A service company inspects switch rooms, cable tunnels and plant floors. Its technicians walk the same routes every week to read meters, look for hot cabinets and note the air's temperature and humidity. It needs a small tracked robot with a camera head that drives these routes and sends pictures and readings over the site's wireless network. It must look in every direction, turning itself if need be. The floors are indoors, dusty and sometimes wet from drips, with door sills and ramps.

Anyone nearby must be able to stop it, and it must then stay put on a ramp, as it must when the power fails. The battery must be changed without lifting the robot or laying it over.

The maker is a small machine shop with an electronics bench. It has no money for large steel moulds, and one fitter assembles each robot with hand tools.

| Need | Target or limit |
|---|---|
| Volume | 50 a year |
| Cost | €6,000 each in parts and labour; €15,000 for special tools |
| Mass, ready to run | 18 kg |
| Length, width | 550 mm each at most |
| Height, head in any position | 720 mm at most |
| Aisle in which it turns round | 800 mm |
| Sills under the body | 15 mm |
| Ramp, fully loaded | 20 degrees, driving and holding |
| Speed | 0.4 m/s at least |
| Camera above the floor, looking level | 500 mm at least |
| View raised above level | 35 degrees at least |
| Added sensors | 0.5 kg on the head, 20 N on the body |
| Supply | 24 V; 2.5 h at 70 W |
| Water | drips and light spray from above; no certified rating |

## Design

**What the ramp and the aisle ask**

I add up this layout at about 20 kg, over the target, so I size the drives for the heavier case: 20.1 kg plus 2.5 kg of added sensors is 22.6 kg, or 222 N. On 20 degrees that pulls back with 222 × 0.342 = 76 N, 38 N a track. The belt's pitch radius is 23 × 20 / 2π = 73.2 mm, so each sprocket needs 2.8 N m, and about 3.2 with rolling drag. Turning on the spot with a friction of 1.0 over 260 mm of belt takes 222 × 0.26 / 4 = 14.4 N m. Across the 386 mm gauge that is 37 N a track, or 2.7 N m. A 42 mm planetary gearmotor geared to 60 rpm would give 60 × 0.46 m a minute, 0.46 m/s, but under about 21 V, with the pack low, less than the 0.4 asked for. So I take it at 70 rpm, where it is rated at 4.3 N m, 6.9 peak, and still covers both. Its power-off brake holds 5.1 N m.

Each motor is 141 mm long behind its face. I could lay the two side by side and take each to its sprocket by a chain, which saves width but adds two chain stages to buy, guard and tension. In line they need 286 mm between faces, and the robot still comes out 473 mm wide, so they go in line. They lie in a 106 mm cross tube that is also the hull's front member, and their faces stand outside the hull in turned mounts.

The sprocket sits over its bearings. The hub is hollow and the bearing housing reaches into it, so the outer 6001 bearing lies 3 mm from the belt's middle. A small bearing in the side plate steadies the shaft's end. The coupling is rigid, so motor pilot and mount nose have only 0.02 mm of play. That asks for careful turning, but a longer, flexible coupling would push the bearings out from under the sprocket.

**Belts, frames and hull**

A track of links would need 49 pins a side, all fitted by one person. I choose an endless natural rubber belt moulded over aramid cords, which keep its 49 lugs to pitch. One belt mould is a special tool I accept. The wheels that guide it are acetal, turned and milled, which needs no tooling.

Each track frame is 6 mm 6061 plate cut by laser, with three road wheels on rigid axles. Sprung wheels would ride better, but they need arms, pivots and springs at six places, and these floors are mostly flat. The idler slides in a slot and is set by a screw. Slacked right off, it lets the belt's lugs over the rim.

The hull has two 8 mm 6061 sides with M4 threads in their edges, which leaves 2 mm of metal beside each thread. They are pocketed 6 mm deep to save mass. Belly pan, rear wall and lid are 2 mm 5052-H32, which takes a 2 mm inside bend where 6061-T6 tends to crack. A hull folded entirely from sheet would be cheaper, but it couldn't give the motor mounts a 6 mm deep bore to sit in.

The pack holds six cells in series, 21.6 V × 10 Ah = 216 Wh. It slides in low at the rear, under the tie bar between the frames, so the robot stays on its tracks while it is changed.

**Seeing over the deck**

A lifting mast would reach higher, but it adds a drive and weight up high. A fixed mast with the lens 553 mm up, tilting 40 degrees, meets the need. For all-round view I weigh endless pan with a slip ring against a cable neck outside the mast. The slip ring must pass Ethernet as well as motor current, and it is dear. The neck limits pan to 100 degrees each way, and the robot turns itself for the rest. The neck is a stretch hose with a coiled cord inside, clipped at both ends, and its elbow swivels under the head.

Pan is a self-locking worm gearmotor of 0.28 N m through a 20 to 100 tooth belt, rated 1.3 N m at the shaft. I take head and added sensors at 2.5 kg. Tilted 40 degrees up, their centre lies 32 + 97 × sin 40° = 94 mm behind the pan axis, and sensors on the head's side, 140 mm out, draw it 0.5 × 140 / 2.5 = 28 mm sideways. That puts it 98 mm off the axis, and on the ramp they need 2.5 × 9.81 × 0.342 × 0.098 = 0.82 N m. That leaves about 0.5 N m for starting the head and for the hose's pull, which is to be tested.

The tilt axis lies under the middle of the head, so a level head is balanced. Tilted 40 degrees up on a 20 degree ramp, the head's centre, 97 mm above the axis, moves 97 × sin 60° = 84 mm off it: 2.06 N m against 2.3 rated. That is close, and the hose's pull comes on top, so it is to be tested. A second worm gearmotor in the head walks its 18-tooth pinion round a fixed sector of a 90-tooth wheel. A slip clutch set at 0.75 N m gives way at 3.75 N m on the head, before a push can strip the worm.

**Skins for fifty a year**

Moulds for two shells nearly half a metre long would use up the tool money by themselves. Printing them whole would be slow and dear. So both are formed from ASA sheet and trimmed on a router, which asks for drafted walls and generous corners. Formed walls scatter by about 0.5 mm, so I leave a 1.2 mm seam with a foam lip and an upstand behind it. The head's shells, the nose band and the sensor block have bosses, lips and undercuts that forming can't give. They are smaller, and I print them in PA12 and paint them.

Camera, thermal core, computer, radio, range finders, ultrasonic sensors and both kinds of gearmotor are bought.

**Stopping, wiring and building**

There are two stop buttons, wired in a row. The two contacts of either one each drop one of two relays in series on the motor rail. All four drives lose power, the track brakes close, and the computer keeps running. A single button on the rear deck would be hidden from some sides by the sensor block, and the head, looking ahead and fully up, would hang only about 40 mm over it. So one button stands at the deck's front right corner, which the head never covers: turned fully left, its side still passes about 5 mm clear of the button's edge. The other stands on the left near the rear, where the head at its lowest passes 441 − 359 = 82 mm over the button's inner edge. No wall can press either.

The drive units are built on the bench and slid in from the sides. Frames, wheels, belts and side plates follow, then the lid with its boards, the lower shell, and the top with mast and head as one unit. Ten screws from below hold that top. Two service loops let it rise 250 mm while still plugged in, which is also the way to the fuse and the filter mats.

**Against the brief**

- Volume: nothing here needs a larger run, but 50 a year isn't shown until the fitter's hours for each robot are worked out.
- Cost and tools: not costed. Formed shells, printed covers, laser-cut frames and bought drives serve both. Parts, labour, belt mould and forming tools must be priced before release.
- Mass: missed. I estimate 20.1 kg against 18. No single piece can give up 2.1 kg: will the buyer accept 20.1, plus the bumpers named below?
- Length and width: met, 487 mm with the idlers fully back, and 473 mm over the end caps.
- Height: met, 635 mm level and about 642 at the worst tilt.
- Aisle: met. The belts' corners sweep a circle of about 630 mm.
- Sills: met, 31 mm under the cross tube and 20 mm at the track frames, the lowest place.
- Ramp: met on torque, 3.2 of 4.3 N m driving and 2.8 of 5.1 held by each brake. Turning on the spot there takes up to 3.2 + 2.7 = 5.9 N m at one sprocket, over the rating but under the 6.9 N m peak, so only for short turns. Grip on wet paint is to be tested.
- Speed: met by the sum at 24 V, 0.54 m/s, and at the pack's average, 0.46 × 70/60 × 21.6/24 = 0.48 m/s; to be tested. With the pack down at 18 V, 0.46 × 70/60 × 18/24 = 0.40 m/s leaves nothing for load, so there it isn't shown. The motor's loaded speed at 18 V decides whether the gearing or the cut-off voltage must change.
- Camera height and tilt: met, 553 mm and 40 degrees.
- Readings: zoom camera, thermal core, air sensor and radio are in the model; how well they read meters, hot cabinets and the air is to be tested.
- Added sensors: they have their places, but the tilt isn't shown to carry the head's 0.5 kg on the ramp. With it at the head's centre, 2.06 of 2.3 N m leaves 0.24 for the hose; if the measured pull takes more, the tilt needs a stronger motor. At the middle or back of its top, the tilt would exceed its rating on the ramp. The window fills the head's front, so four M4 inserts sit round the middle of the side without a camera. The deck has six more, each set through the shell into a pillar. Sensors there may be 50 mm high where the head passes over, and must keep clear of the neck, the stop buttons and the sensor block's view.
- Supply: 24 V is missed on average: six cells give 25 V when full and 21.6 V on average. Will the buyer accept that, or must the pack change? The brakes' release at low voltage has to be confirmed too. Run time isn't shown: 216 / 70 = 3.1 h, about 2.7 with a reserve, is too close to 2.5 until the loss with age is worked out; to be tested with an aged pack.
- Stop: met by layout, and to be tested. The brakes hold the ramp, and with a button at two opposite corners of the deck, one is in view and in reach from each side, however the head stands.
- Battery change: met by layout. The hatch has four screws.
- Water: to be tested. The seams across the hull are sealed, but those along its sides are only screwed, and the head is open underneath round the tilt gear. Dust can enter there too, though the vents have filter mats; that also needs a test.

Other weak spots stay open. The tracks have no springs. The neck's elbow passes only about 2 mm over the sensor block with the head up and far left; if play and the printed parts' scatter add up to more, the tilt must be limited there. The life of hose and cord is to be tested. There is no bumper, so the robot relies on its distance sensors. Near people's feet that isn't enough: contact bumpers at both ends must cut the motor rail, within the limits for length and aisle, clear of sills and ramps, and neither in the battery's way nor under the range finder that watches the floor.

**No bumper yet**

Guarding people's feet is missed: the bumpers asked for above aren't in the model that follows. Their travel, switches and mounts have to be worked out from the distance in which the robot stops. They hold up its release; the mass and the supply's voltage wait for the buyer.

design.py (build123d, millimetres) builds the pieces and their assembly, and ends with product, the parts list, where each made piece names the folder of its shop programs. Its other words: bodies: what moves as one, the first standing still; joins: how the copies of a body hold; joints: a tree, each at 0 in the pose drawn; couples: gears, screws, belts and cables; rolls: how it runs on the floor; cables: drawn only; order: each copy with the way it comes from, and how far; show: about six seconds of the product at work; along: threaded on before the wire is fixed; carries: the load of its use; yearly: how many are made in a year; spec: the ratings, loads, sizes and flows of such a product; drives: what moves each axis; tools: tool points with their payload. Part 1 of 5:

FILE: design.py
"""Tracked inspection robot with a pan-and-tilt camera head. The nose points to -y; the head is drawn looking to the right side, -x."""
import functools
import math

from build123d import *


RIGHT, LEFT = SIDES = (-1, 1)
PITCH = {3: 0.5, 4: 0.7, 5: 0.8, 6: 1.0, 8: 1.25}
CORE = {3: 2.5, 4: 3.3, 5: 4.2, 6: 5.0, 8: 6.8}
CLEAR = {3: 3.4, 4: 4.5, 5: 5.5, 6: 6.6, 8: 9.0}
BEARING_PRESS, ACETAL_PRESS = 0.01, 0.1  # off the seat of a bearing in metal, and of one in acetal
SHEET, BEND_R = 2, 2  # all bent aluminium
PILOT, TAPPING_CLEAR = 2.3, 3.3  # for 2.9 mm tapping screws

# Tracks
AXLE_Z, DRIVE_Y, IDLER_Y, TRACK_X = 81, -130, 130, 193
BELT_W, BELT_T, BELT_PITCH, BELT_LUGS = 70, 6, 20, 49
CORD_W, CORD_T, CORD_PIN_D = 64, 1, 2.5  # ply of aramid cords on the belt's pitch line, and the pins that it stands on in the mould, at the inner edge
RIB_H, RIB_ROOT, RIB_TIP, RIB_SHOULDER = 4.5, 14.5, 11.5, 3
LUG_W, LUG_H, LUG_R = 18, 6.5, 4.2  # drive lugs inside the belt
TEETH, DISC_T, POCKET_PLAY = 23, 20, 0.6
PITCH_R = TEETH * BELT_PITCH / (2 * math.pi)
WHEEL_D, WHEEL_W, WEB_T, RIM_BORE, WHEEL_BORE = 141, 20, 5, 128, 46
WHEEL_PCD, WHEEL_BOLTS, LIGHTENING_PCD, LIGHTENING_D, LIGHTENINGS = 58, 4, 96, 22, 8
RING_BORE, RING_W, FLANGE_D, FLANGE_T = 110, 6, 70, 8
HUB_X = TRACK_X + DISC_T / 2 + WEB_T  # inner face of the hubs' flanges
ROAD_YS, ROAD_D, ROAD_W = (-42, 0, 42), 40, 50
ROAD_Z = AXLE_Z - WHEEL_D / 2 + ROAD_D / 2
PLATE_X, PLATE_T, PLATE_R, PLATE_WAIST, PLATE_EDGE_R = 224, 9, 58, 52, 3
BOSS_D, BOSS_H, PLATE_POCKET = 94, 1, 6.5
PLATE_DRAINS, DRAIN_D = ((97, 48), (92, 42), (-72, -8)), 3
CAP_D, CAP_T, CAP_SEAT, CAP_RECESS_D = 20, 3.5, 7.5, 34

# Drive units
MOTOR_X, MOTOR_D, GEARBOX_L, CAN_L, BRAKE_L, ENCODER_L, MOTOR_PCD = 143, 42, 50, 67, 14, 10, 32
MOTOR_SHAFT_L, MOTOR_KEY_Z, COUPLING_FLOAT = 20, 11, 1
MOTOR_PILOT, CENTRING_PLAY = 25, 0.02  # the gearmotor's pilot and the mount's nose keep both shafts in line for the rigid coupling
MOUNT_PILOT, MOUNT_D, MOUNT_L, MOUNT_FLANGE, MOUNT_PCD, HOUSING_PCD = 48, 52, 38, 6, 64, 44
HOUSING_FLANGE, HOUSING_L = 5, 52
SHAFT_X, SHAFT_D, SHAFT_L, SLEEVE_L, SHORT_SLEEVE_L = 169, 12, 62, 12, 9
COUPLING_L, KEY_Z, KEY_L, KEY_W, KEY_DEPTH, HUB_KEYWAY_TO = 22.5, 46, 16, 4, 2.5, 7.8
B6001, B6801, B6901, B6805 = (12, 28, 8), (12, 21, 5), (12, 24, 6), (25, 37, 7)  # bore, outside, width
BEARING_SPAN, DRIVE_SPAN = B6001[2] + SLEEVE_L, B6001[2] + SHORT_SLEEVE_L  # in an idler, and on a drive shaft
IDLER_BEARING_X = PLATE_X - SLEEVE_L - B6001[2] - BEARING_SPAN

# Hull and track frames
HULL_X, SIDE_T, HULL_LOW, HULL_TOP, HULL_REAR = 115, 8, 37, 209, 100
HULL_KNEE_Z, HULL_TAIL_Y, HULL_BROW_Y, HULL_THROAT = 160, 138, -95, (-150, 136)
EDGE_X = HULL_X - SIDE_T / 2  # line of the screws in the sides' edges
BELLY_SCREW_YS, WALL_SCREW_ZS, FLOOR_SCREW_YS, BROW_SCREWS = (-108, -15, 80), (60, 140), (-40, 24, 118), (20, 62)
SIDE_POCKETS, SIDE_POCKET_DEPTH = ((-80, 85, 118, 194), (-86, -4, 52, 83), (24, 85, 52, 83)), 6
TUBE_Y, TUBE_Z, TUBE_D, TUBE_WALL, TUBE_STEP_D, TUBE_STEP_L, TUBE_RECESS = -156, 84, 106, 3, 103, 10, 2
TUBE_HALF = HULL_X - SIDE_T + TUBE_RECESS
NICHE_BACK, NICHE_R = 8, 5  # the niches' back, ahead of the tube's axis
LOW_NICHE, TOP_NICHE = (54, -12), (62, 32)  # half width, and height of the lip over the tube's axis
CABLE_WINDOW = (50, 24)
STRAP_X, STRAP_W, STRAP_T, STRAP_FROM, STRAP_TO, STRAP_SCREW = 78, 14, 1.5, 32, 84, 74
BAR_D, BAR_L, BAR_AT = 6, 134, (26, 37)  # guard bar: ahead of and over the tube's axis
LEAD_BLOCK, LEAD_GROOVE, LEAD_SCREW = (14, 62, 21), (12.5, 3.6, 3.2), (18.5, 14)  # in the top niche: depth, top and half width; the groove's place, width and depth
HATCH, HATCH_OPENING, HATCH_FLANGE = (101, 34, 125), (82, 44, 115), 12  # half width, bottom, top
HATCH_SCREW_X, HATCH_SCREW_ZS, HATCH_GAP, HATCH_GASKET = 94, (56, 103), 2, (6, 3)  # the gasket's width and thickness
POST_Y, POST_W, POST_D, POST_WALL, POST_LOW, POST_SLEEVE_D = 10, 50, 30, 2, 42, 12
FRAME_X, FRAME_T = HULL_X + POST_D, 6
POST_BOLTS, SPACER_BOLTS = ((POST_Y, 64), (POST_Y, 100)), ((-55, 96), (80, 96))
FRAME_OUTLINE = ((-68, 20), (62, 20), (100, 58), (186, 58), (186, 104), (160, 134), (132, 134), (105, 110), (-68, 110))
FRAME_WINDOWS = ((-56, -8, 48, 82), (28, 66, 48, 96))
IDLER_TRAVEL, IDLER_SLOT = (-11, 7), 14.2  # slacked right off, it lets the belt's lugs over the rim
IDLER_SETTING = (-4, IDLER_TRAVEL[1])  # with the side plate on: it suits belts from 0.8 % short to 1.4 % long
SLIDER, SLIDER_HOLE = (14, 24, 40), 10  # thick, high, long; the axle's place from its front end
LUG_Y, LUG_SIZE, LUG_SCREWS = 177, (14, 10, 34), (-11, 11)
TIE_AT, TIE_D = (146, 124), 14  # rear cross member; the battery passes under it

# Body. Rows: height, half width, front, rear, corner radius at the front and at the rear
FLOOR_Z, CHIN_Z, RIM_Z, BAND_LOW, BAND_TOP, DECK_Z, PANEL_H = HULL_TOP + SHEET, 174, 311, 218, 243, 336, 2
LOWER_WALL, TOP_WALL, SEAM = 2.5, 2.35, 1.2  # the seam takes up the formed walls' scatter of 0.5 each
LOWER_RIM, LOWER_DRAFT, CHIN_CREASE_Z, CHIN_LEAN = (RIM_Z, 176, -269, 205, 56, 32), 1.5, 205, 24
CHIN_STEP = (-137, -103)  # the slope from the cheeks up to the floor
LOWER_SWEEP, TOP_SWEEP = (-145, -90, 25), (-190, -122, 28)  # the rims' slopes: foot, head, radius
TOP_ROWS = ((BAND_TOP, 177.2, -267.5, 206.2, 56, 32), (251, 177.1, -267.1, 206.1, 56, 32), (257, 177, -264.9, 206, 55.5, 32),
            (312.5, 176, -226, 205, 46, 31), (317.5, 174, -222, 203, 44.5, 30), (DECK_Z, 160, -208, 188, 34, 22))
PANEL_ROW, PANEL_RAMP, DECK_EDGE_R = (DECK_Z, 106, -182, 160, 30, 30), 8, 8
BAND_ROWS = ((BAND_LOW, 175, -267.4, 204, 55, 31), (BAND_TOP, 177, -268.6, 206, 56, 32), (RIM_Z, 176.8, -269.6, 206, 56, 32))
BAND_LIP, BAND_UPSTAND, RIM_SEAL = 8, 5, (3, 7, 5)  # the seal's thickness, and its reach under and over the rim
CHEEK_DRAIN = (128, -180)
VENTS, VENT_PITCH, VENT_Y, VENT_Z, VENT_W, VENT_H = 11, 17, 31, 259, 6, 55
NOTCH_X, NOTCH_Y, NOTCH_R = 90, -150, 8
FLOOR_WINDOW = (-100, 100, -88, 128)
SILL_X, SILL_LOW, SILL_REAR, SILL_SCREW_X, SILL_SCREW_YS = (147, 170), 192, 164, 157, (-85, 30, 145)
PILLAR_X, PILLAR_YS, PILLAR_D = 124, (-80, 60, 166), 14
INSERT_SCREW = (97, -195)
SONAR_AT, SONAR_SIZE = (37, -258, 202), (42, 22, 20)
FLOOR_SENSOR_AT = (-50, -228)  # looks down ahead of the tracks, for stairs and pits
VENT_BOX, FAN_SIDE, FAN_T, FAN_HOLES, FILTER_T = (196, 70, 11), 60, 15, 50, 3  # 60 mm fan
PANEL_Z, REAR_SONAR_X, SWITCH_X, SOCKET_X, ANTENNA_X = 262, 0, 56, 100, -60  # on the rear face
STOP_HOLE, SWITCH_HOLE, SOCKET_HOLE = 16.2, 22.3, 16.2  # 16 and 22 mm buttons, GX16 socket
STOPS_AT = ((-126, -164), (140, 146))  # from the pan axis: the stop buttons stand at opposite corners of the deck, clear of the head, where no wall can press them

# Supply and boards
BATTERY, BATTERY_PLAY, PAD, PAD_T, PAD_SQUEEZE = (160, 90, 68), 1, (88, 44), 5, 1.6
HATCH_Y = HULL_REAR + SHEET + HATCH_GAP
BATTERY_Y = HATCH_Y - PAD_T + PAD_SQUEEZE - BATTERY[1] / 2
BATTERY_STRAP_W, BATTERY_SCREW_X, BATTERY_SCREW_DY, BATTERY_RAIL = 60, 94, 18, (70, 103, 80, 8)  # the rail's inner and outer x, length and height
BOARD, BOARD_Y, BOARD_T, BOARD_STANDOFF = (150, 100), -26, 1.6, 8
BOARD_HOLES = tuple((x, y) for x in (-70, 0, 70) for y in (-45, 45))
COMPUTER, COMPUTER_AT, COMPUTER_HOLES = (100, 72, 30), (-40, 88), tuple((x, y) for x in (-43, 43) for y in (-29, 29))
RADIO, RADIO_AT, RADIO_HOLES = (60, 50, 18), (58, 92), ((-24, 0), (24, 0))
MOTION_SENSOR, MOTION_SENSOR_AT = (30, 20, 10), (80, 42)
GROMMETS, GROMMET_HOLE, PLUG_HOLE = ((-87, -72), (87, -72), (46, 48)), 20, 12  # the holes pass Micro-Fit 8 and JST PH 4 plugs; slit grommets go in after them
PLUGS = {"battery": (17, 42), "switch": (36, 42), "charge": (55, 42), "rear sonar": (-13, 43), "computer": (-34, 43), "fan": (68, 26), "motion": (68, 10),
         "right motor": (-55, -43), "mast": (-33, -43), "sonar": (-13, -43), "floor": (13, -43), "neck": (33, -43), "left motor": (55, -43)}
LAMP_PLUGS = {"neck": (70, -10), "angle": (-71, -24), "air": (-71, -10), "tilt motor": (-71, 5), "camera": (-71, 20)}

# Pan. The mast's sizes are measured from the pan axis
PAN_Y, PAN_AHEAD, PAN_SWING, PAN_STANDOFF = -8, 90, 100, 40  # the head swings to both sides of straight ahead
DECK_TOP = DECK_Z + PANEL_H
BRIDGE_TOP = DECK_TOP - TOP_WALL - PAN_STANDOFF
BRIDGE_X, BRIDGE_FOOT_X, BRIDGE_YS, BRIDGE_FLANGE, BRIDGE_WINDOW = 98, 136, (-50, 60), 14, (-28, 38)
BRIDGE_SCREW_X, BRIDGE_SCREW_YS = 126, (-42, 43)  # undone from below with the pillars' screws, they let the top lift off with mast and head
DECK_SCREWS = ((-21, -38), (-21, 38), (22, -38), (22, 38))
PAN_TEETH, PAN_BELT_TEETH, PAN_CENTRES, PAN_SLACK = (20, 100), 130, 64.9, 1.5  # GT2 belt
WORM_BOSS_D, WORM_TAPS = 10, [(x, y) for x in (-8, 25) for y in (-9, 9)]  # the worm gearmotors of pan and tilt
CARTRIDGE_D, CARTRIDGE_PCD, CARTRIDGE_TOP = 44, 53, 397
CARTRIDGE_LOW = BRIDGE_TOP - 4
FINGER_Z, FINGER_R, PULLEY_SEAT, PULLEY_L = BRIDGE_TOP - 9.6, 46, 12, 16
STOP_POST_L, HOLDER_T, PAN_SHAFT_LOW, MAGNET = 35, 5, 264, (6, 2.5)  # the stop posts carry the pan's angle sensor
STEM_D, STEM_TOP, STEM_SCREW_Y = 28, 424, 8.5
COLLAR_D, COLLAR_LOW, COLLAR_H = 46, 398, 13
DECK_PLATE, DECK_PLATE_T, DECK_RAIL, DECK_WELL = (-68, 38, 45), 6.2, (98, 10, 2), (-54, 30, 30, 2)
DECK_GASKET_T, DECK_GASKET_GAP, DECK_DRAIN_W, FINDER_SPIGOT_D = 1, 0.8, 12, 15
BLOCK, BLOCK_R, BLOCK_FOOT, BLOCK_WALL = (-58, 25, 33, 351, 397), 11, (-44, 25, 27), 2.5
BLOCK_SCREW_Y, BLOCK_WINDOW, BLOCK_BEZEL, FINDER_X, FINDER_CABLE_X = 27, 26, (31, 1), -52, -32
PAN_PLATE, PAN_PLATE_Z, PAN_PLATE_T, PIVOT_SINK = (-29, 40, 47), 420, 12, 1.5
NECK_X, NECK_Y, NECK_Z, NECK_R, NECK_SKEW, NECK_D = 136, -36, 356, 94, 6, 25  # the neck's foot, where its arc begins, and the hose's bore
BOOT_END, ELBOW_ENDS, NECK_RIB_PITCH, NECK_RIB_D, GLAND_D, GLAND_PCD = 27, (53, 60), 5.5, 30.6, 44, 37
ELBOW_R, ELBOW_BORE, SOCKET_D, SOCKET_LOW, SOCKET_PLATE = 15, 20, 31, 452.5, (99, -46, 463)  # the elbow swivels in a socket under the head

# Tilt
TILT_X, TILT_Z, TILT_RANGE, PIN_D, PIN_END = 32, 450, (-10, 40), 8, 40
PIVOT_BLOCK, PIVOT_BOSS_R, SECTOR_FOOT, PIVOT_SEAM = (-6, 38, 27.9, 452), 8, 16, (18, 1, 0.5)  # the seam's place, width and depth
MODULE, PINION_TEETH, SECTOR_TEETH, SECTOR_T, SECTOR_SPAN, BACKLASH = 1, 18, 90, 5, (42, 108), 0.08
PINION_Z = TILT_Z + MODULE * (PINION_TEETH + SECTOR_TEETH) / 2
CRADLE, CRADLE_ROOM, CRADLE_LOW = (-15, 52, 40), (-10, 48, 29), 442
CRADLE_SCREWS = ((4, -34.5), (4, 34.5), (45, 34.5))
WORM_Y, WORM_SLACK, WORM_HOLES = 12, 0.5, ((-8, 9), (25, 9), (25, -9))

# Head. Rows: x, half width, bottom, top, corner radius
HEAD_LOW, HEAD_TOP, HEAD_SEAM, HEAD_REAR, HEAD_REAR_R, HEAD_WALL = 466, 628, -3, 136, 28, 2.5
HEAD_ROWS = ((-69, 104.5, 500, 606, 21), (-67, 107, 494, 611, 26), (-61, 110.5, 483.5, 617.5, 33), (-50, 114.5, 473.5, 623, 39), (-36, 117.3, 468.4, 626.4, 42.3),
             (-20, 118.6, 466.5, 627.7, 43.6), (HEAD_SEAM, 119, HEAD_LOW, HEAD_TOP, 44))
HEAD_Z, HEAD_FLOOR = (HEAD_LOW + HEAD_TOP) / 2, HEAD_LOW + HEAD_WALL
HEAD_LINE = (-10, 0.8, 0.5)  # the fine groove ahead of the seam: place, width, depth
HEAD_SCREWS = tuple((y, HEAD_Z + z) for y in (-88, 88) for z in (-52, 52))
GASKET_T, GASKET_GAP = 2, 1.4
WINDOW, WINDOW_Z = (203, 99, 18, 3), 553  # width, height, corner, thickness
THERMAL_Y, THERMAL_CORE, THERMAL_BARREL, GERMANIUM_D = 42, (26, 16), (19, 38), 25  # beside the zoom camera, behind a flush black disc in the window
THERMAL_HOLES = ((-9, -9), (9, 9))
TAB, TAB_Z, TAB_BACK = (76, 13), 481, -50
PORT, PORT_AT, PORT_SCREW_DX = (28, 22), (57, 545), 35
CROWN, CROWN_H, CROWN_SCREW_Y = (1, 56, 42), 7, 34
BRACKET_FRONT, BRACKET_REAR, BRACKET_Y, BRACKET_TOP, RAIL_Y, RAIL_H = -26, 107, 55, 592, 62, 14
ELBOW_SCREWS, SHELL_SCREWS, LEAD_GROMMET = ((86, 4), (62, 30)), tuple((x, y) for x in (6, 96) for y in (-51, 51)), (3, 19)
CLIP_BORE, CLIP_W, CLIP_T, CLIP_REACH, HEAD_CLIP, LEG_CLIP = 8, 9.5, 1.3, 9.5, (42, -49), (-44, 268)  # P-clips in the head and on the bridge's legs
CAMERA, CAMERA_HOLES, LENS_D = (50, 56, 74), tuple((y, z) for y in (-20, 20) for z in (-22, 22)), 38
LAMP_BOARD, LAMP_STANDOFF, LAMP_HOLES = (160, 72), 20, tuple((y, z) for y in (-44, 44) for z in (-29, 29))
AIR_SENSOR, AIR_SENSOR_Z = (30, 16, 9), 454


# ---------------------------------------------------------------- sketches and features that many pieces share

UP = (Align.CENTER, Align.CENTER, Align.MIN)
DOWN = (Align.CENTER, Align.CENTER, Align.MAX)


def polar(r, degrees):
    return r * math.cos(math.radians(degrees)), r * math.sin(math.radians(degrees))


def bolt_circle(d, count, start=0):
    return [polar(d / 2, start + 360 * k / count) for k in range(count)]


def square_of(pitch):
    return [(x * pitch / 2, y * pitch / 2) for x in (-1, 1) for y in (-1, 1)]


def facing(point, way, x_dir=None):
    return Plane(origin=point, x_dir=x_dir, z_dir=way).location


def on_side(side, x, y, z):
    """Z points outward on that side and Y up."""
    return facing((side * x, y, z), (side, 0, 0), (0, side, 0))


def block(x0, x1, y0, y1, z0, z1, mode=Mode.ADD):
    with Locations(((x0 + x1) / 2, (y0 + y1) / 2, (z0 + z1) / 2)):
        Box(abs(x1 - x0), abs(y1 - y0), abs(z1 - z0), mode=mode)


def holes(places, d, depth):
    """Holes that run down the -Z of each place."""
    with Locations(*places):
        Cylinder(d / 2, depth, align=DOWN, mode=Mode.SUBTRACT)


def threads(places, size, depth):
    """Blind threads, with the tap drill's run-on."""
    holes(places, size, depth)
    holes(places, CORE[size], depth + 2 * PITCH[size])


def countersinks(places, size, head):
    with Locations(*places):
        Cone(size / 2, head / 2, (head - size) / 2, align=DOWN, mode=Mode.SUBTRACT)


def patch(x0, x1, y0, y1, r=0.0, on=Plane.XY):
    with BuildSketch() as sketch:
        with Locations(((x0 + x1) / 2, (y0 + y1) / 2)):
            RectangleRounded(x1 - x0, y1 - y0, r) if r else Rectangle(x1 - x0, y1 - y0)
    return on * sketch.sketch


def rounded(points, on=Plane.XY):
    """A closed outline through (x, y) or (x, y, corner radius)."""
    turn = sum(a[0] * b[1] - a[1] * b[0] for a, b in zip(points, [*points[1:], points[0]]))
    with BuildSketch() as sketch:
        Polygon(*[p[:2] for p in points[::1 if turn > 0 else -1]], align=None)
        for x, y, *r in points:
            if r and r[0]:
                fillet(sketch.vertices().sort_by_distance((x, y, 0))[0], r[0])
    return on * sketch.sketch


def bent_strip(points, on, t=SHEET):
    """The section of a bent sheet that lies to the left of the line through the points."""
    ways = [(Vector(b) - Vector(a)).normalized() for a, b in zip(points, points[1:])]
    near, far = [], []
    for k, point in enumerate(points):
        a, b = ways[max(k - 1, 0)], ways[min(k, len(ways) - 1)]
        mitre = Vector(-a.Y - b.Y, a.X + b.X) * (t / (1 + a.dot(b)))
        radii = (0, 0) if a is b else (BEND_R + t, BEND_R) if a.cross(b).Z > 0 else (BEND_R, BEND_R + t)
        near.append((*point, radii[0]))
        far.append((point[0] + mitre.X, point[1] + mitre.Y, radii[1]))
    return rounded(near + far[::-1], on)


def stepped(start, *runs, bore=False, lead=0.5):
    """A turned line (diameter, z) from start through runs of (diameter, end), with lead-in chamfers on its edges."""
    way, line = (1 if bore else -1), []
    for k, (d, end) in enumerate(runs):
        sizes = [lead if not 0 <= j < len(runs) else min(lead, max(way * (runs[j][0] - d), 0) / 6) for j in (k - 1, k + 1)]
        a, b = (round(min(size, (end - start) / 3), 1) for size in sizes)
        line += [(d + 2 * way * a, start)] * (a > 0) + [(d, start + a), (d, end - b)] + [(d + 2 * way * b, end)] * (b > 0)
        start = end
    return line


def half_section(outside, inside=None):
    inside = inside or [(0, outside[0][1]), (0, outside[-1][1])]
    return rounded([(d / 2, z) for d, z in outside + inside[::-1]], Plane.XZ)


def groove(d0, d1, z0, z1):
    revolve(patch(d0 / 2, d1 / 2, z0, z1, on=Plane.XZ), Axis.Z, mode=Mode.SUBTRACT)


def level_edges(part, z, axis=2):
    return [e for e in part.edges() if all(abs(tuple(end)[axis] - z) < 0.02 for end in (e.bounding_box().min, e.bounding_box().max))]


def involute_gear(teeth):
    """Module 1, 20 degrees, with a tooth on +X."""
    pitch_r = MODULE * teeth / 2
    base, root, tip = pitch_r * math.cos(math.radians(20)), pitch_r - 1.25 * MODULE, pitch_r + MODULE
    unwound = lambda r: math.degrees(math.tan(a := math.acos(min(1, base / r))) - a)
    half = lambda r: math.degrees((math.pi * MODULE / 2 - BACKLASH) / (2 * pitch_r)) + unwound(pitch_r) - unwound(r)
    radii = [max(base, root) + (tip - max(base, root)) * k / 4 for k in range(5)]
    with BuildSketch() as gear:
        with BuildLine():
            for k in range(teeth):
                at = 360 * k / teeth
                for hand in (-1, 1):
                    Spline(*[polar(r, at + hand * half(r)) for r in radii])
                    if root < base:
                        Line(polar(root, at + hand * half(base)), polar(base, at + hand * half(base)))
                ThreePointArc(polar(tip, at - half(tip)), polar(tip, at), polar(tip, at + half(tip)))
                ThreePointArc(polar(root, at + half(root)), polar(root, at + 180 / teeth), polar(root, at + 360 / teeth - half(root)))
        make_face()
    return gear.sketch


def mirrored(piece):
    with BuildPart() as other:
        add(piece)
        mirror(about=Plane.YZ, mode=Mode.REPLACE)
    return other.part


# ---------------------------------------------------------------- hull; its sides are drawn with X along the robot and Y up

BROW_WAY = (Vector(HULL_THROAT) - Vector(HULL_BROW_Y, HULL_TOP)).normalized()
TAIL_WAY = (Vector(HULL_TAIL_Y, HULL_TOP) - Vector(HULL_REAR, HULL_KNEE_Z)).normalized()
# Screws in the sides' edges: (y, z) on the edge, and the way out
BELLY_SCREWS = [((y, HULL_LOW), (0, -1)) for y in BELLY_SCREW_YS]
WALL_SCREWS = [((HULL_REAR, z), (1, 0)) for z in WALL_SCREW_ZS] + [(tuple(Vector(HULL_REAR, HULL_KNEE_Z) + TAIL_WAY * 22)[:2], (TAIL_WAY.Y, -TAIL_WAY.X))]
BROW_SCREW_SPOTS = [(tuple(Vector(HULL_BROW_Y, HULL_TOP) + BROW_WAY * s)[:2], (BROW_WAY.Y, -BROW_WAY.X)) for s in BROW_SCREWS]
TOP_EDGE_SCREWS = [((y, HULL_TOP), (0, 1)) for y in FLOOR_SCREW_YS]
BRIDGE_SCREWS = [(side * BRIDGE_SCREW_X, y) for side in SIDES for y in BRIDGE_SCREW_YS]
EDGE_SCREWS, EDGE_THREAD = BELLY_SCREWS + WALL_SCREWS + BROW_SCREW_SPOTS + TOP_EDGE_SCREWS, 10
MOUNT_SCREWS = [(DRIVE_Y + y, AXLE_Z + z) for y, z in bolt_circle(MOUNT_PCD, 4)]


def on_edges(spots, rise):
    """Places on both sides' edges, that far out from them."""
    return [facing((side * EDGE_X, y + rise * a, z + rise * b), (0, a, b), (1, 0, 0)) for side in SIDES for (y, z), (a, b) in spots]


@functools.cache
def make_left_hull_side():
    with BuildPart() as side:
        extrude(rounded([(TUBE_Y, HULL_LOW), (HULL_REAR, HULL_LOW), (HULL_REAR, HULL_KNEE_Z, 2), (HULL_TAIL_Y, HULL_TOP, 1), (HULL_BROW_Y, HULL_TOP, 3), HULL_THROAT]), SIDE_T)
        with Locations((TUBE_Y, TUBE_Z)):
            Cylinder(TUBE_D / 2, SIDE_T, align=UP)
            Cylinder(TUBE_STEP_D / 2 + 0.1, TUBE_RECESS, align=UP, mode=Mode.SUBTRACT)
        for pocket in SIDE_POCKETS:
            extrude(patch(*pocket, 9), SIDE_POCKET_DEPTH, mode=Mode.SUBTRACT)
        holes([(DRIVE_Y, AXLE_Z, SIDE_T)], MOUNT_PILOT, SIDE_T)
        countersinks([(DRIVE_Y, AXLE_Z, SIDE_T)], MOUNT_PILOT, MOUNT_PILOT + 1.2)
        holes([(*p, SIDE_T) for p in MOUNT_SCREWS], 4, SIDE_T)
        holes([(*p, SIDE_T) for p in POST_BOLTS + SPACER_BOLTS], 6, SIDE_T)
        threads([facing((*at, SIDE_T / 2), (*way, 0)) for at, way in EDGE_SCREWS], 4, EDGE_THREAD)
    return side.part


def make_right_hull_side():
    return mirrored(make_left_hull_side())


BATTERY_SCREWS = [(side * BATTERY_SCREW_X, BATTERY_Y + way * BATTERY_SCREW_DY) for side in SIDES for way in (-1, 1)]


def make_belly_pan():
    with BuildPart() as pan:
        extrude(patch(-HULL_X, HULL_X, DRIVE_Y, HULL_REAR, 2), SHEET)
        holes([(side * EDGE_X, y, SHEET) for side in SIDES for y in BELLY_SCREW_YS] + [(*p, SHEET) for p in BATTERY_SCREWS], CLEAR[4], SHEET)
    return pan.part


WALL_TOP, LID_FOOT = Vector(HULL_TAIL_Y, HULL_TOP) - TAIL_WAY * 2, Vector(HULL_THROAT) - BROW_WAY * 2
HATCH_SCREWS = [(side * HATCH_SCREW_X, z) for side in SIDES for z in HATCH_SCREW_ZS]
CLINCH_HOLE, STANDOFF_HOLE = {3: 4.2, 4: 5.4}, {3: 4.2, 4: 7.1}


def from_astern(y, spots):
    return [facing((x, y, z), (0, 1, 0), (1, 0, 0)) for x, z in spots]


def hatch_opening(grow, on):
    half, low, top = HATCH_OPENING
    return patch(-half - grow, half + grow, low - grow, top + grow, 4 + grow, on)


@functools.cache
def make_rear_wall():
    with BuildPart() as wall:
        extrude(bent_strip([(WALL_TOP.X, WALL_TOP.Y), (HULL_REAR, HULL_KNEE_Z), (HULL_REAR, HULL_LOW - SHEET)], Plane.YZ), HULL_X, both=True)
        extrude(hatch_opening(0, Plane.XZ.offset(-HULL_REAR)), -SHEET, mode=Mode.SUBTRACT)
        holes(on_edges(WALL_SCREWS, SHEET), CLEAR[4], SHEET)
        holes(from_astern(HULL_REAR + SHEET, HATCH_SCREWS), STANDOFF_HOLE[4], SHEET)
    return wall.part


def make_hatch():
    """The battery's door; it seats on four standoffs, and comes away under the tie bar."""
    half, low, top = HATCH
    with BuildPart() as hatch:
        extrude(bent_strip([(HATCH_Y + HATCH_FLANGE, top), (HATCH_Y, top), (HATCH_Y, low), (HATCH_Y + HATCH_FLANGE, low)], Plane.YZ), half, both=True)
        holes(from_astern(HATCH_Y + SHEET, HATCH_SCREWS), CLEAR[4], SHEET)
    return hatch.part


def make_hatch_gasket():
    width, thick = HATCH_GASKET
    with BuildPart() as gasket:
        extrude(hatch_opening(width, Plane.XY), thick)
        extrude(hatch_opening(0, Plane.XY), thick, mode=Mode.SUBTRACT)
    return gasket.part


BOARD_POSTS = [(x, BOARD_Y + y) for x, y in BOARD_HOLES]
COMPUTER_SCREWS = [(COMPUTER_AT[0] + x, COMPUTER_AT[1] + y) for x, y in COMPUTER_HOLES]
RADIO_SCREWS = [(RADIO_AT[0] + x, RADIO_AT[1] + y) for x, y in RADIO_HOLES]


@functools.cache
def make_lid():
    """Closes the hull and carries the boards."""
    with BuildPart() as lid:
        extrude(bent_strip([(LID_FOOT.X, LID_FOOT.Y), (HULL_BROW_Y, HULL_TOP), (HULL_TAIL_Y, HULL_TOP)], Plane.YZ), HULL_X, both=True)
        extrude(patch(-BRIDGE_FOOT_X, BRIDGE_FOOT_X, PAN_Y + BRIDGE_YS[0], PAN_Y + BRIDGE_YS[1], 4, Plane.XY.offset(HULL_TOP)), SHEET)  # wings under the bridge's feet
        holes([(*p, FLOOR_Z) for p in BRIDGE_SCREWS], 5, SHEET)
        holes(on_edges(BROW_SCREW_SPOTS + TOP_EDGE_SCREWS, SHEET), CLEAR[4], SHEET)
        holes([(*p, FLOOR_Z) for p in BOARD_POSTS], STANDOFF_HOLE[3], SHEET)
        holes([(*p, FLOOR_Z) for p in COMPUTER_SCREWS + RADIO_SCREWS], CLEAR[3], SHEET)
        holes([(*p, FLOOR_Z) for p in GROMMETS], GROMMET_HOLE, SHEET)
    return lid.part


# The cross tube and its fittings lie along Z, with +X forward and +Y up
TUBE_OUTSIDE = stepped(-TUBE_HALF, (TUBE_STEP_D, TUBE_STEP_L - TUBE_HALF), (TUBE_D, TUBE_HALF - TUBE_STEP_L), (TUBE_STEP_D, TUBE_HALF), lead=0.4)
STRAP_SCREWS = [facing((*polar(TUBE_D / 2 + STRAP_T, STRAP_SCREW), side * STRAP_X), (*polar(1, STRAP_SCREW), 0)) for side in SIDES]


def niches(grow=0.0):
    """The two openings in the tube's front, as outlines on their back wall."""
    back = Plane.YZ.offset(NICHE_BACK - grow)
    return [patch(-TUBE_D, LOW_NICHE[1] + grow, -LOW_NICHE[0] - grow, LOW_NICHE[0] + grow, NICHE_R + grow, back),
            patch(TOP_NICHE[1] - grow, TUBE_D, -TOP_NICHE[0] - grow, TOP_NICHE[0] + grow, NICHE_R + grow, back)]


def make_cross_tube():
    with BuildPart() as tube:
        revolve(half_section(TUBE_OUTSIDE, [(TUBE_D - 2 * TUBE_WALL, z) for z in (-TUBE_HALF, TUBE_HALF)]), Axis.Z)
        for niche in niches():
            extrude(niche, TUBE_D, mode=Mode.SUBTRACT)
        extrude(patch(-CABLE_WINDOW[1] / 2, CABLE_WINDOW[1] / 2, -CABLE_WINDOW[0] / 2, CABLE_WINDOW[0] / 2, 6, Plane.YZ), -TUBE_D, mode=Mode.SUBTRACT)
        holes(STRAP_SCREWS, TAPPING_CLEAR, 6)
    return tube.part


def make_tube_liner():
    """Walls off both niches from the motor bay; it is bonded all round them."""
    r, wall = TUBE_D / 2 - TUBE_WALL - 0.15, 3
    with BuildPart() as liner:
        block(NICHE_BACK - wall, NICHE_BACK, -r, r, -STRAP_X - 6, STRAP_X + 6)
        for niche in niches(wall):
            extrude(niche, TUBE_D)
        for side in SIDES:
            block(NICHE_BACK - wall, 20, 34, r, side * TOP_NICHE[0], side * (STRAP_X + 6))
        with Locations(BAR_AT):
            Cylinder(BAR_D / 2 + wall, BAR_L)
        Cylinder(r, 2 * TUBE_HALF, mode=Mode.INTERSECT)
        for niche in niches():
            extrude(niche, TUBE_D, mode=Mode.SUBTRACT)
        holes([(*BAR_AT, TUBE_HALF)], BAR_D + 0.1, 2 * TUBE_HALF)
        holes(STRAP_SCREWS, PILOT, 15)
    return liner.part


def make_guard_bar():
    with BuildPart() as bar:
        Cylinder(BAR_D / 2, BAR_L)
    return bar.part


def make_tube_strap():
    with BuildPart() as strap:
        revolve(patch(TUBE_D / 2, TUBE_D / 2 + STRAP_T, -STRAP_W / 2, STRAP_W / 2, on=Plane.XZ.rotated((0, 0, STRAP_FROM))), Axis.Z, STRAP_TO - STRAP_FROM)
        holes([facing((*polar(TUBE_D / 2 + 2, STRAP_SCREW), 0), (*polar(1, STRAP_SCREW), 0))], TAPPING_CLEAR, 3)
    return strap.part


LEAD_SCREWS = [facing((LEAD_SCREW[0], LEAD_BLOCK[1], side * LEAD_SCREW[1]), (0, 1, 0)) for side in SIDES]


def make_lead_block():
    """Stands in the top niche, and carries the ultrasonic sensor's lead in a groove."""
    deep, top, half = LEAD_BLOCK
    at, width, depth = LEAD_GROOVE
    with BuildPart() as lead_block:
        block(NICHE_BACK, NICHE_BACK + deep, TOP_NICHE[1], top, -half, half)
        block(at - width / 2, at + width / 2, top - depth, top, -half, half, Mode.SUBTRACT)
        holes(LEAD_SCREWS, 1.8, 8)
    return lead_block.part


def make_lead_clamp():
    deep, _, half = LEAD_BLOCK
    with BuildPart() as clamp:
        extrude(patch(NICHE_BACK, NICHE_BACK + deep + 1, -half, half, 2), STRAP_T)
        holes([(LEAD_SCREW[0], side * LEAD_SCREW[1], STRAP_T) for side in SIDES], 2.5, STRAP_T)
    return clamp.part


# Beads of sealant across the hull, by their sections (y, z): belly pan to tube, lid to tube, and the rear wall to belly pan and lid
BEADS = {"Belly bead": ((DRIVE_Y, HULL_LOW), (DRIVE_Y + 8, HULL_LOW), (DRIVE_Y + 3, HULL_LOW + 6), (DRIVE_Y, HULL_LOW + 4)),
         "Brow bead": ((TUBE_Y - 1, 134), (TUBE_Y + 8, 134), (TUBE_Y + 9, 142), (TUBE_Y - 1, 138)),
         "Heel bead": ((HULL_REAR - 3, HULL_LOW), (HULL_REAR, HULL_LOW), (HULL_REAR, HULL_LOW + 3)),
         "Tail bead": ((HULL_TAIL_Y - 5, HULL_TOP), (HULL_TAIL_Y - 2, HULL_TOP - 4), (HULL_TAIL_Y, HULL_TOP - 3), (HULL_TAIL_Y, HULL_TOP))}


def make_bead(name):
    with BuildPart() as bead:
        extrude(rounded(BEADS[name], Plane.YZ), HULL_X - SIDE_T, both=True)
        revolve(on_side(RIGHT, 0, TUBE_Y, TUBE_Z) * half_section(TUBE_OUTSIDE), Axis((0, TUBE_Y, TUBE_Z), (1, 0, 0)), mode=Mode.SUBTRACT)
        add([make_lid(), make_rear_wall()], mode=Mode.SUBTRACT)
    return bead.part


BATTERY_Z, BATTERY_TOP, BATTERY_STOP = HULL_LOW + BATTERY_RAIL[3], BATTERY[2] + BATTERY_PLAY, BATTERY[1] / 2 + PAD_T - PAD_SQUEEZE
PAD_Z = BATTERY_Z + BATTERY[2] / 2


def make_battery_strap():
    """A tunnel that guides the battery to a stop; the hatch presses it there between two pads."""
    x, foot = BATTERY[0] / 2 + BATTERY_PLAY, BATTERY_RAIL[1]
    with BuildPart() as strap:
        extrude(bent_strip([(-foot, 0), (-x, 0), (-x, BATTERY_TOP), (x, BATTERY_TOP), (x, 0), (foot, 0)], Plane.XZ), BATTERY_STRAP_W / 2, both=True)
        extrude(bent_strip([(-BATTERY_STOP, (BATTERY[2] - PAD[1]) / 2 - 1), (-BATTERY_STOP, BATTERY_TOP), (0, BATTERY_TOP)], Plane.YZ), PAD[0] / 2 + 1, both=True)
        holes([(a, b - BATTERY_Y, SHEET) for a, b in BATTERY_SCREWS], CLINCH_HOLE[4], SHEET)
    return strap.part


def make_battery_rail():
    inner, outer, long, high = BATTERY_RAIL
    with BuildPart() as rail:
        extrude(rounded([(inner, -long / 2, 3), (outer - 20, -long / 2, 3), (outer, -BATTERY_STRAP_W / 2, 3), (outer, BATTERY_STRAP_W / 2, 3), (outer - 20, long / 2, 3), (inner, long / 2, 3)]), high)
        holes([(BATTERY_SCREW_X, way * BATTERY_SCREW_DY, high) for way in (-1, 1)], CLEAR[4], high)
    return rail.part


def make_battery_pad():
    with BuildPart() as pad:
        extrude(patch(-PAD[0] / 2, PAD[0] / 2, -PAD[1] / 2, PAD[1] / 2, 4), PAD_T)
    return pad.part


# ---------------------------------------------------------------- drive units; Z points outward

MOUNT_WALL_Z = MOTOR_X - HULL_X
MOUNT_OUTSIDE = stepped(-6, (MOUNT_PILOT - 0.05, 0), (74, MOUNT_FLANGE), (MOUNT_D - CENTRING_PLAY, MOUNT_L))
MOUNT_INSIDE = stepped(-6, (MOTOR_D + 1, MOUNT_WALL_Z), (MOTOR_PILOT, MOUNT_WALL_Z + 3), (21, MOUNT_L), bore=True, lead=0.4)  # the gearmotor's 25 mm pilot
MOUNT_SEAL_GROOVE, MOTOR_SCREW_SINK, HOUSING_THREAD = (45.6, -4, -2), 4.5, 6.2


def make_motor_mount():
    with BuildPart() as mount:
        revolve(half_section(MOUNT_OUTSIDE, MOUNT_INSIDE), Axis.Z)
        groove(MOUNT_SEAL_GROOVE[0], MOUNT_PILOT + 1, *MOUNT_SEAL_GROOVE[1:])
        holes([(*p, MOUNT_FLANGE) for p in bolt_circle(MOUNT_PCD, 4)], CLEAR[4], MOUNT_FLANGE)
        holes([(*p, MOUNT_L) for p in bolt_circle(MOTOR_PCD, 4, 45)], CLEAR[4], MOUNT_L - MOUNT_WALL_Z)
        holes([(*p, MOUNT_L) for p in bolt_circle(MOTOR_PCD, 4, 45)], 8, MOTOR_SCREW_SINK)
        threads([(*p, MOUNT_L) for p in bolt_circle(HOUSING_PCD, 4)], 4, HOUSING_THREAD)
    return mount.part


HOUSING_X = HULL_X + MOUNT_L
HOUSING_SEAT = SHAFT_X - HOUSING_X
HOUSING_CLIP = HOUSING_SEAT + DRIVE_SPAN + B6001[2]
HOUSING_OUTSIDE = stepped(-2, (56, HOUSING_FLANGE), (36, HOUSING_L))
HOUSING_INSIDE = stepped(-2, (MOUNT_D, 0), (24, HOUSING_SEAT), (B6001[1], HOUSING_L - 7), (30, HOUSING_L), bore=True)  # 6001 bearings, 16 x 30 x 7 seal
CLIP_GROOVE_D, CLIP_GROOVE_W = 29.4, 1.3  # DIN 472, 28 mm


def make_bearing_housing():
    with BuildPart() as housing:
        revolve(half_section(HOUSING_OUTSIDE, HOUSING_INSIDE), Axis.Z)
        groove(B6001[1] - 1, CLIP_GROOVE_D, HOUSING_CLIP, HOUSING_CLIP + CLIP_GROOVE_W)
        holes([(*p, HOUSING_FLANGE) for p in bolt_circle(HOUSING_PCD, 4)], CLEAR[4], HOUSING_FLANGE)
    return housing.part


SHAFT_OUTSIDE = stepped(-COUPLING_L, (20, -0.6), (16.6, 0), (SHAFT_D, SHAFT_L))
SHAFT_END_THREAD, COUPLING_FLOOR = 10, MOTOR_X + MOTOR_SHAFT_L + COUPLING_FLOAT - SHAFT_X
CHIP_HOLE_D, CHIP_HOLE_Z = 5, COUPLING_FLOOR - 1.8  # the slotting tool runs out in it


def key_seat(z):
    """DIN 6885 keyway, on the +Y side of a 12 mm shaft."""
    with BuildSketch(Plane.ZX.offset(SHAFT_D / 2 - KEY_DEPTH)) as seat:
        with Locations((z, 0)):
            SlotOverall(KEY_L, KEY_W)
    extrude(seat.sketch, KEY_W, mode=Mode.SUBTRACT)


def make_drive_shaft():
    """Its coupling slides on the gearmotor's keyed shaft, so that only its own two bearings locate it."""
    mouth = facing((0, 0, -COUPLING_L), (0, 0, -1))
    with BuildPart() as shaft:
        revolve(half_section(SHAFT_OUTSIDE), Axis.Z)
        holes([mouth], SHAFT_D, COUPLING_L + COUPLING_FLOOR)
        holes([mouth], SHAFT_D - 0.2, COUPLING_L + COUPLING_FLOOR + 0.6)
        countersinks([mouth], SHAFT_D, SHAFT_D + 1)
        block(0, HUB_KEYWAY_TO, -KEY_W / 2, KEY_W / 2, -COUPLING_L, CHIP_HOLE_Z, Mode.SUBTRACT)
        holes([facing((10, 0, CHIP_HOLE_Z), (1, 0, 0))], CHIP_HOLE_D, 10)
        threads([(0, 0, SHAFT_L)], 5, SHAFT_END_THREAD)
        key_seat(KEY_Z)
    return shaft.part


SLEEVE_OUTSIDE, SLEEVE_INSIDE = stepped(0, (16, SLEEVE_L), lead=0.4), stepped(0, (12.1, SLEEVE_L), bore=True, lead=0.4)
SHORT_SLEEVE_OUTSIDE, SHORT_SLEEVE_INSIDE = stepped(0, (16, SHORT_SLEEVE_L), lead=0.4), stepped(0, (12.1, SHORT_SLEEVE_L), bore=True, lead=0.4)
PLATE_SLEEVE_L = 3
PLATE_SLEEVE_OUTSIDE, PLATE_SLEEVE_INSIDE = stepped(0, (15, PLATE_SLEEVE_L), lead=0.2), stepped(0, (12.1, PLATE_SLEEVE_L), bore=True, lead=0.2)


def make_sleeve():
    with BuildPart() as sleeve:
        revolve(half_section(SLEEVE_OUTSIDE, SLEEVE_INSIDE), Axis.Z)
    return sleeve.part


def make_short_sleeve():
    """Between the drive shaft's two bearings"""
    with BuildPart() as sleeve:
        revolve(half_section(SHORT_SLEEVE_OUTSIDE, SHORT_SLEEVE_INSIDE), Axis.Z)
    return sleeve.part


def make_plate_sleeve():
    with BuildPart() as sleeve:
        revolve(half_section(PLATE_SLEEVE_OUTSIDE, PLATE_SLEEVE_INSIDE), Axis.Z)
    return sleeve.part


HUB_PILOT_L, HUB_L = DISC_T + 2 * WEB_T, 15.5
HUB_OUTSIDE = stepped(-HUB_PILOT_L, (WHEEL_BORE - 0.1, 0), (FLANGE_D, FLANGE_T), (26, HUB_L))
HUB_INSIDE = stepped(-HUB_PILOT_L, (39, -2), (SHAFT_D, HUB_L), bore=True, lead=0.4)
WHEEL_BOLT_SPOTS = bolt_circle(WHEEL_PCD, WHEEL_BOLTS)
LIGHTENING_SPOTS = bolt_circle(LIGHTENING_PCD, LIGHTENINGS, 180 / LIGHTENINGS)


def make_sprocket_hub():
    with BuildPart() as hub:
        revolve(half_section(HUB_OUTSIDE, HUB_INSIDE), Axis.Z)
        block(0, HUB_KEYWAY_TO, -KEY_W / 2, KEY_W / 2, -3, HUB_L, Mode.SUBTRACT)
        holes([(*p, FLANGE_T) for p in WHEEL_BOLT_SPOTS], 5, FLANGE_T)
    return hub.part


IDLER_SEAT, IDLER_SEAT_D = IDLER_BEARING_X - HUB_X, B6001[1] - 0.02  # N7 for the 6001 bearings, whose outer rings turn under the belt's pull
IDLER_CLIP = IDLER_SEAT + BEARING_SPAN + B6001[2]
IDLER_HUB_OUTSIDE = stepped(-HUB_PILOT_L, (WHEEL_BORE - 0.1, 0), (FLANGE_D, FLANGE_T))
IDLER_HUB_INSIDE = stepped(-HUB_PILOT_L, (24, IDLER_SEAT), (IDLER_SEAT_D, FLANGE_T), bore=True)


def make_idler_hub():
    with BuildPart() as hub:
        revolve(half_section(IDLER_HUB_OUTSIDE, IDLER_HUB_INSIDE), Axis.Z)
        groove(B6001[1] - 1, CLIP_GROOVE_D, IDLER_CLIP, IDLER_CLIP + CLIP_GROOVE_W)
        holes([(*p, FLANGE_T) for p in WHEEL_BOLT_SPOTS], 5, FLANGE_T)
    return hub.part


WHEEL_OUTSIDE = stepped(0, (WHEEL_D, WHEEL_W), lead=1)
WHEEL_INSIDE = stepped(0, (WHEEL_BORE, WEB_T), (RIM_BORE, WHEEL_W), bore=True)
BARB_D, BARB_Z = RIM_BORE + 0.9, 4  # keeps the ring in when the warm acetal lets go of it
RING_GROOVE = (BARB_D + 0.2, WHEEL_W - RING_W, WHEEL_W - BARB_Z + 0.1)


def make_wheel_half():
    with BuildPart() as wheel:
        revolve(half_section(WHEEL_OUTSIDE, WHEEL_INSIDE), Axis.Z)
        groove(RIM_BORE - 1, *RING_GROOVE)
        holes([(*p, WEB_T) for p in WHEEL_BOLT_SPOTS], CLEAR[5], WEB_T)
        holes([(*p, WEB_T) for p in LIGHTENING_SPOTS], LIGHTENING_D, WEB_T)
    return wheel.part


def lug(play=0.0, flare=14):
    """A drive lug that points to -Y from the belt's inner face."""
    r, tip = LUG_R + play, -LUG_H - play
    centre, lean = tip + r, math.radians(flare)
    touch = (r * math.cos(lean), centre - r * math.sin(lean))
    root = (touch[0] + (2 - touch[1]) * math.tan(lean), 2)
    with BuildSketch() as outline:
        with BuildLine():
            Polyline(touch, root, (-root[0], root[1]), (-touch[0], touch[1]))
            ThreePointArc((-touch[0], touch[1]), (0, tip), touch)
        make_face()
    return outline.sketch


def make_toothed_disc():
    pocket = lug(POCKET_PLAY, 22)
    with BuildPart() as disc:
        with BuildSketch():
            Circle(WHEEL_D / 2)
            with Locations(*[Rot(0, 0, 90 + 360 * k / TEETH) * Pos(0, WHEEL_D / 2) for k in range(TEETH)]):
                add(pocket, mode=Mode.SUBTRACT)
        extrude(amount=DISC_T / 2, both=True)
        holes([(0, 0, DISC_T / 2)], WHEEL_BORE, DISC_T)
        holes([(*p, DISC_T / 2) for p in WHEEL_BOLT_SPOTS], CLEAR[5], DISC_T)
        holes([(*p, DISC_T / 2) for p in LIGHTENING_SPOTS], LIGHTENING_D, DISC_T)
    return disc.part


SPACER_OUTSIDE, SPACER_INSIDE = stepped(-DISC_T / 2, (FLANGE_D, DISC_T / 2)), stepped(-DISC_T / 2, (WHEEL_BORE, DISC_T / 2), bore=True)


def make_idler_spacer():
    with BuildPart() as spacer:
        revolve(half_section(SPACER_OUTSIDE, SPACER_INSIDE), Axis.Z)
        holes([(*p, DISC_T / 2) for p in WHEEL_BOLT_SPOTS], CLEAR[5], DISC_T)
    return spacer.part


def make_clamp_ring():
    with BuildPart() as ring:
        Cylinder(FLANGE_D / 2 + 2, SHEET, align=UP)
        holes([(0, 0, SHEET)], WHEEL_BORE + 1, SHEET)
        holes([(*p, SHEET) for p in WHEEL_BOLT_SPOTS], CLEAR[5], SHEET)
    return ring.part


RING_OUTSIDE = [(RIM_BORE - 0.6, 0), (RIM_BORE, 0.3), (RIM_BORE, BARB_Z), (BARB_D, BARB_Z), (BARB_D, BARB_Z + 0.6), (RIM_BORE - 0.1, RING_W)]
RING_INSIDE = stepped(0, (RING_BORE, RING_W), bore=True, lead=1)


def make_rim_ring():
    with BuildPart() as ring:
        revolve(half_section(RING_OUTSIDE, RING_INSIDE), Axis.Z)
    return ring.part


def belt_stations(shift=0.0):
    """Places a pitch apart on the belt's inner face, from its front tip; Y points out of the loop."""
    half, turn, places = (IDLER_Y - DRIVE_Y) / 2, math.pi * PITCH_R, []
    for k in range(BELT_LUGS):
        s = (k + shift) * BELT_PITCH
        hand, s = (1, s) if s <= turn + 2 * half else (-1, BELT_LUGS * BELT_PITCH - s)
        run = min(max(s - turn / 2, 0), 2 * half)
        places.append(Pos(run - half, 0) * Rot(0, 0, 90 - hand * math.degrees((s - run) / PITCH_R)) * Pos(0, WHEEL_D / 2))
    return places


@functools.cache
def make_track_cord():
    """The belt's tension member, which keeps the lugs to pitch; its cords are drawn as one ply"""
    with BuildPart() as cord:
        with BuildSketch():
            SlotCenterToCenter(IDLER_Y - DRIVE_Y, 2 * PITCH_R + CORD_T)
            SlotCenterToCenter(IDLER_Y - DRIVE_Y, 2 * PITCH_R - CORD_T, mode=Mode.SUBTRACT)
        extrude(amount=CORD_W / 2, both=True)
    return cord.part

@functools.cache
def make_track_belt():
    span, top, tooth = IDLER_Y - DRIVE_Y, BELT_T + RIB_H, lug()
    with BuildPart() as rib:
        extrude(rounded([(-RIB_ROOT / 2, BELT_T - 1), (RIB_ROOT / 2, BELT_T - 1), (RIB_TIP / 2, top), (-RIB_TIP / 2, top)]), BELT_W / 2, both=True)
        chamfer(rib.faces().sort_by(Axis.Y)[-1].edges().filter_by(Axis.X), RIB_SHOULDER)
    with BuildPart() as belt:
        with BuildSketch():
            SlotCenterToCenter(span, WHEEL_D + 2 * BELT_T)
            SlotCenterToCenter(span, WHEEL_D, mode=Mode.SUBTRACT)
        extrude(amount=BELT_W / 2, both=True)
        with BuildSketch():
            with Locations(*belt_stations()):
                add(tooth)
        extrude(amount=LUG_W / 2, both=True)
        with Locations(*belt_stations(0.5)):
            add(rib.part)
        add(make_track_cord(), mode=Mode.SUBTRACT)
        holes([place * Pos(0, PITCH_R - WHEEL_D / 2, -CORD_W / 2) for place in belt_stations()[::7]], CORD_PIN_D, BELT_W)
    return belt.part


# ---------------------------------------------------------------- track frames

def make_track_frame():
    with BuildPart() as frame:
        extrude(rounded([(*p, 8) for p in FRAME_OUTLINE]), FRAME_T)
        for window in FRAME_WINDOWS:
            extrude(patch(*window, 8), FRAME_T, mode=Mode.SUBTRACT)
        with BuildSketch():
            with Locations((IDLER_Y + sum(IDLER_TRAVEL) / 2, AXLE_Z)):
                SlotCenterToCenter(IDLER_TRAVEL[1] - IDLER_TRAVEL[0], IDLER_SLOT)
        extrude(amount=FRAME_T, mode=Mode.SUBTRACT)
        holes([(*p, FRAME_T) for p in (*POST_BOLTS, *SPACER_BOLTS, TIE_AT)], CLEAR[6], FRAME_T)
        holes([(y, ROAD_Z, FRAME_T) for y in ROAD_YS], CLEAR[8], FRAME_T)
        holes([(LUG_Y, AXLE_Z + z, FRAME_T) for z in LUG_SCREWS], CLEAR[5], FRAME_T)
    return frame.part


def make_post():
    with BuildPart() as post:
        with BuildSketch():
            RectangleRounded(POST_D, POST_W, POST_WALL + 1)
            RectangleRounded(POST_D - 2 * POST_WALL, POST_W - 2 * POST_WALL, 1, mode=Mode.SUBTRACT)
        extrude(amount=HULL_TOP - 0.5 - POST_LOW)
        for d, depth in ((CLEAR[6], POST_D), (POST_SLEEVE_D + 0.2, POST_D / 2)):
            holes([facing((POST_D / 2, 0, z - POST_LOW), (1, 0, 0)) for _, z in POST_BOLTS], d, depth)
    return post.part


POST_SLEEVE_OUTSIDE = stepped(0, (POST_SLEEVE_D, POST_D - POST_WALL))


def make_post_sleeve():
    """Carries a frame bolt's pull across the hollow post"""
    with BuildPart() as sleeve:
        revolve(half_section(POST_SLEEVE_OUTSIDE), Axis.Z)
        holes([(0, 0, POST_D)], CLEAR[6], POST_D)
    return sleeve.part


FRAME_SPACER_OUTSIDE = stepped(0, (16, POST_D))


def make_frame_spacer():
    with BuildPart() as spacer:
        revolve(half_section(FRAME_SPACER_OUTSIDE), Axis.Z)
        holes([(0, 0, POST_D)], CLEAR[6], POST_D)
    return spacer.part


TIE_THREAD = 12


def make_tie_bar():
    with BuildPart() as bar:
        Cylinder(TIE_D / 2, 2 * FRAME_X)
        threads([facing((0, 0, side * FRAME_X), (0, 0, side)) for side in SIDES], 6, TIE_THREAD)
    return bar.part


AXLE_X = FRAME_X + FRAME_T
IDLER_AXLE_END, IDLER_AXLE_THREADS = PLATE_X - 0.5 - AXLE_X, (17, 10)
IDLER_AXLE_OUTSIDE = stepped(-5, (IDLER_SLOT - 0.3, 0), (25, 4), (16.6, IDLER_BEARING_X - AXLE_X), (SHAFT_D, IDLER_AXLE_END))
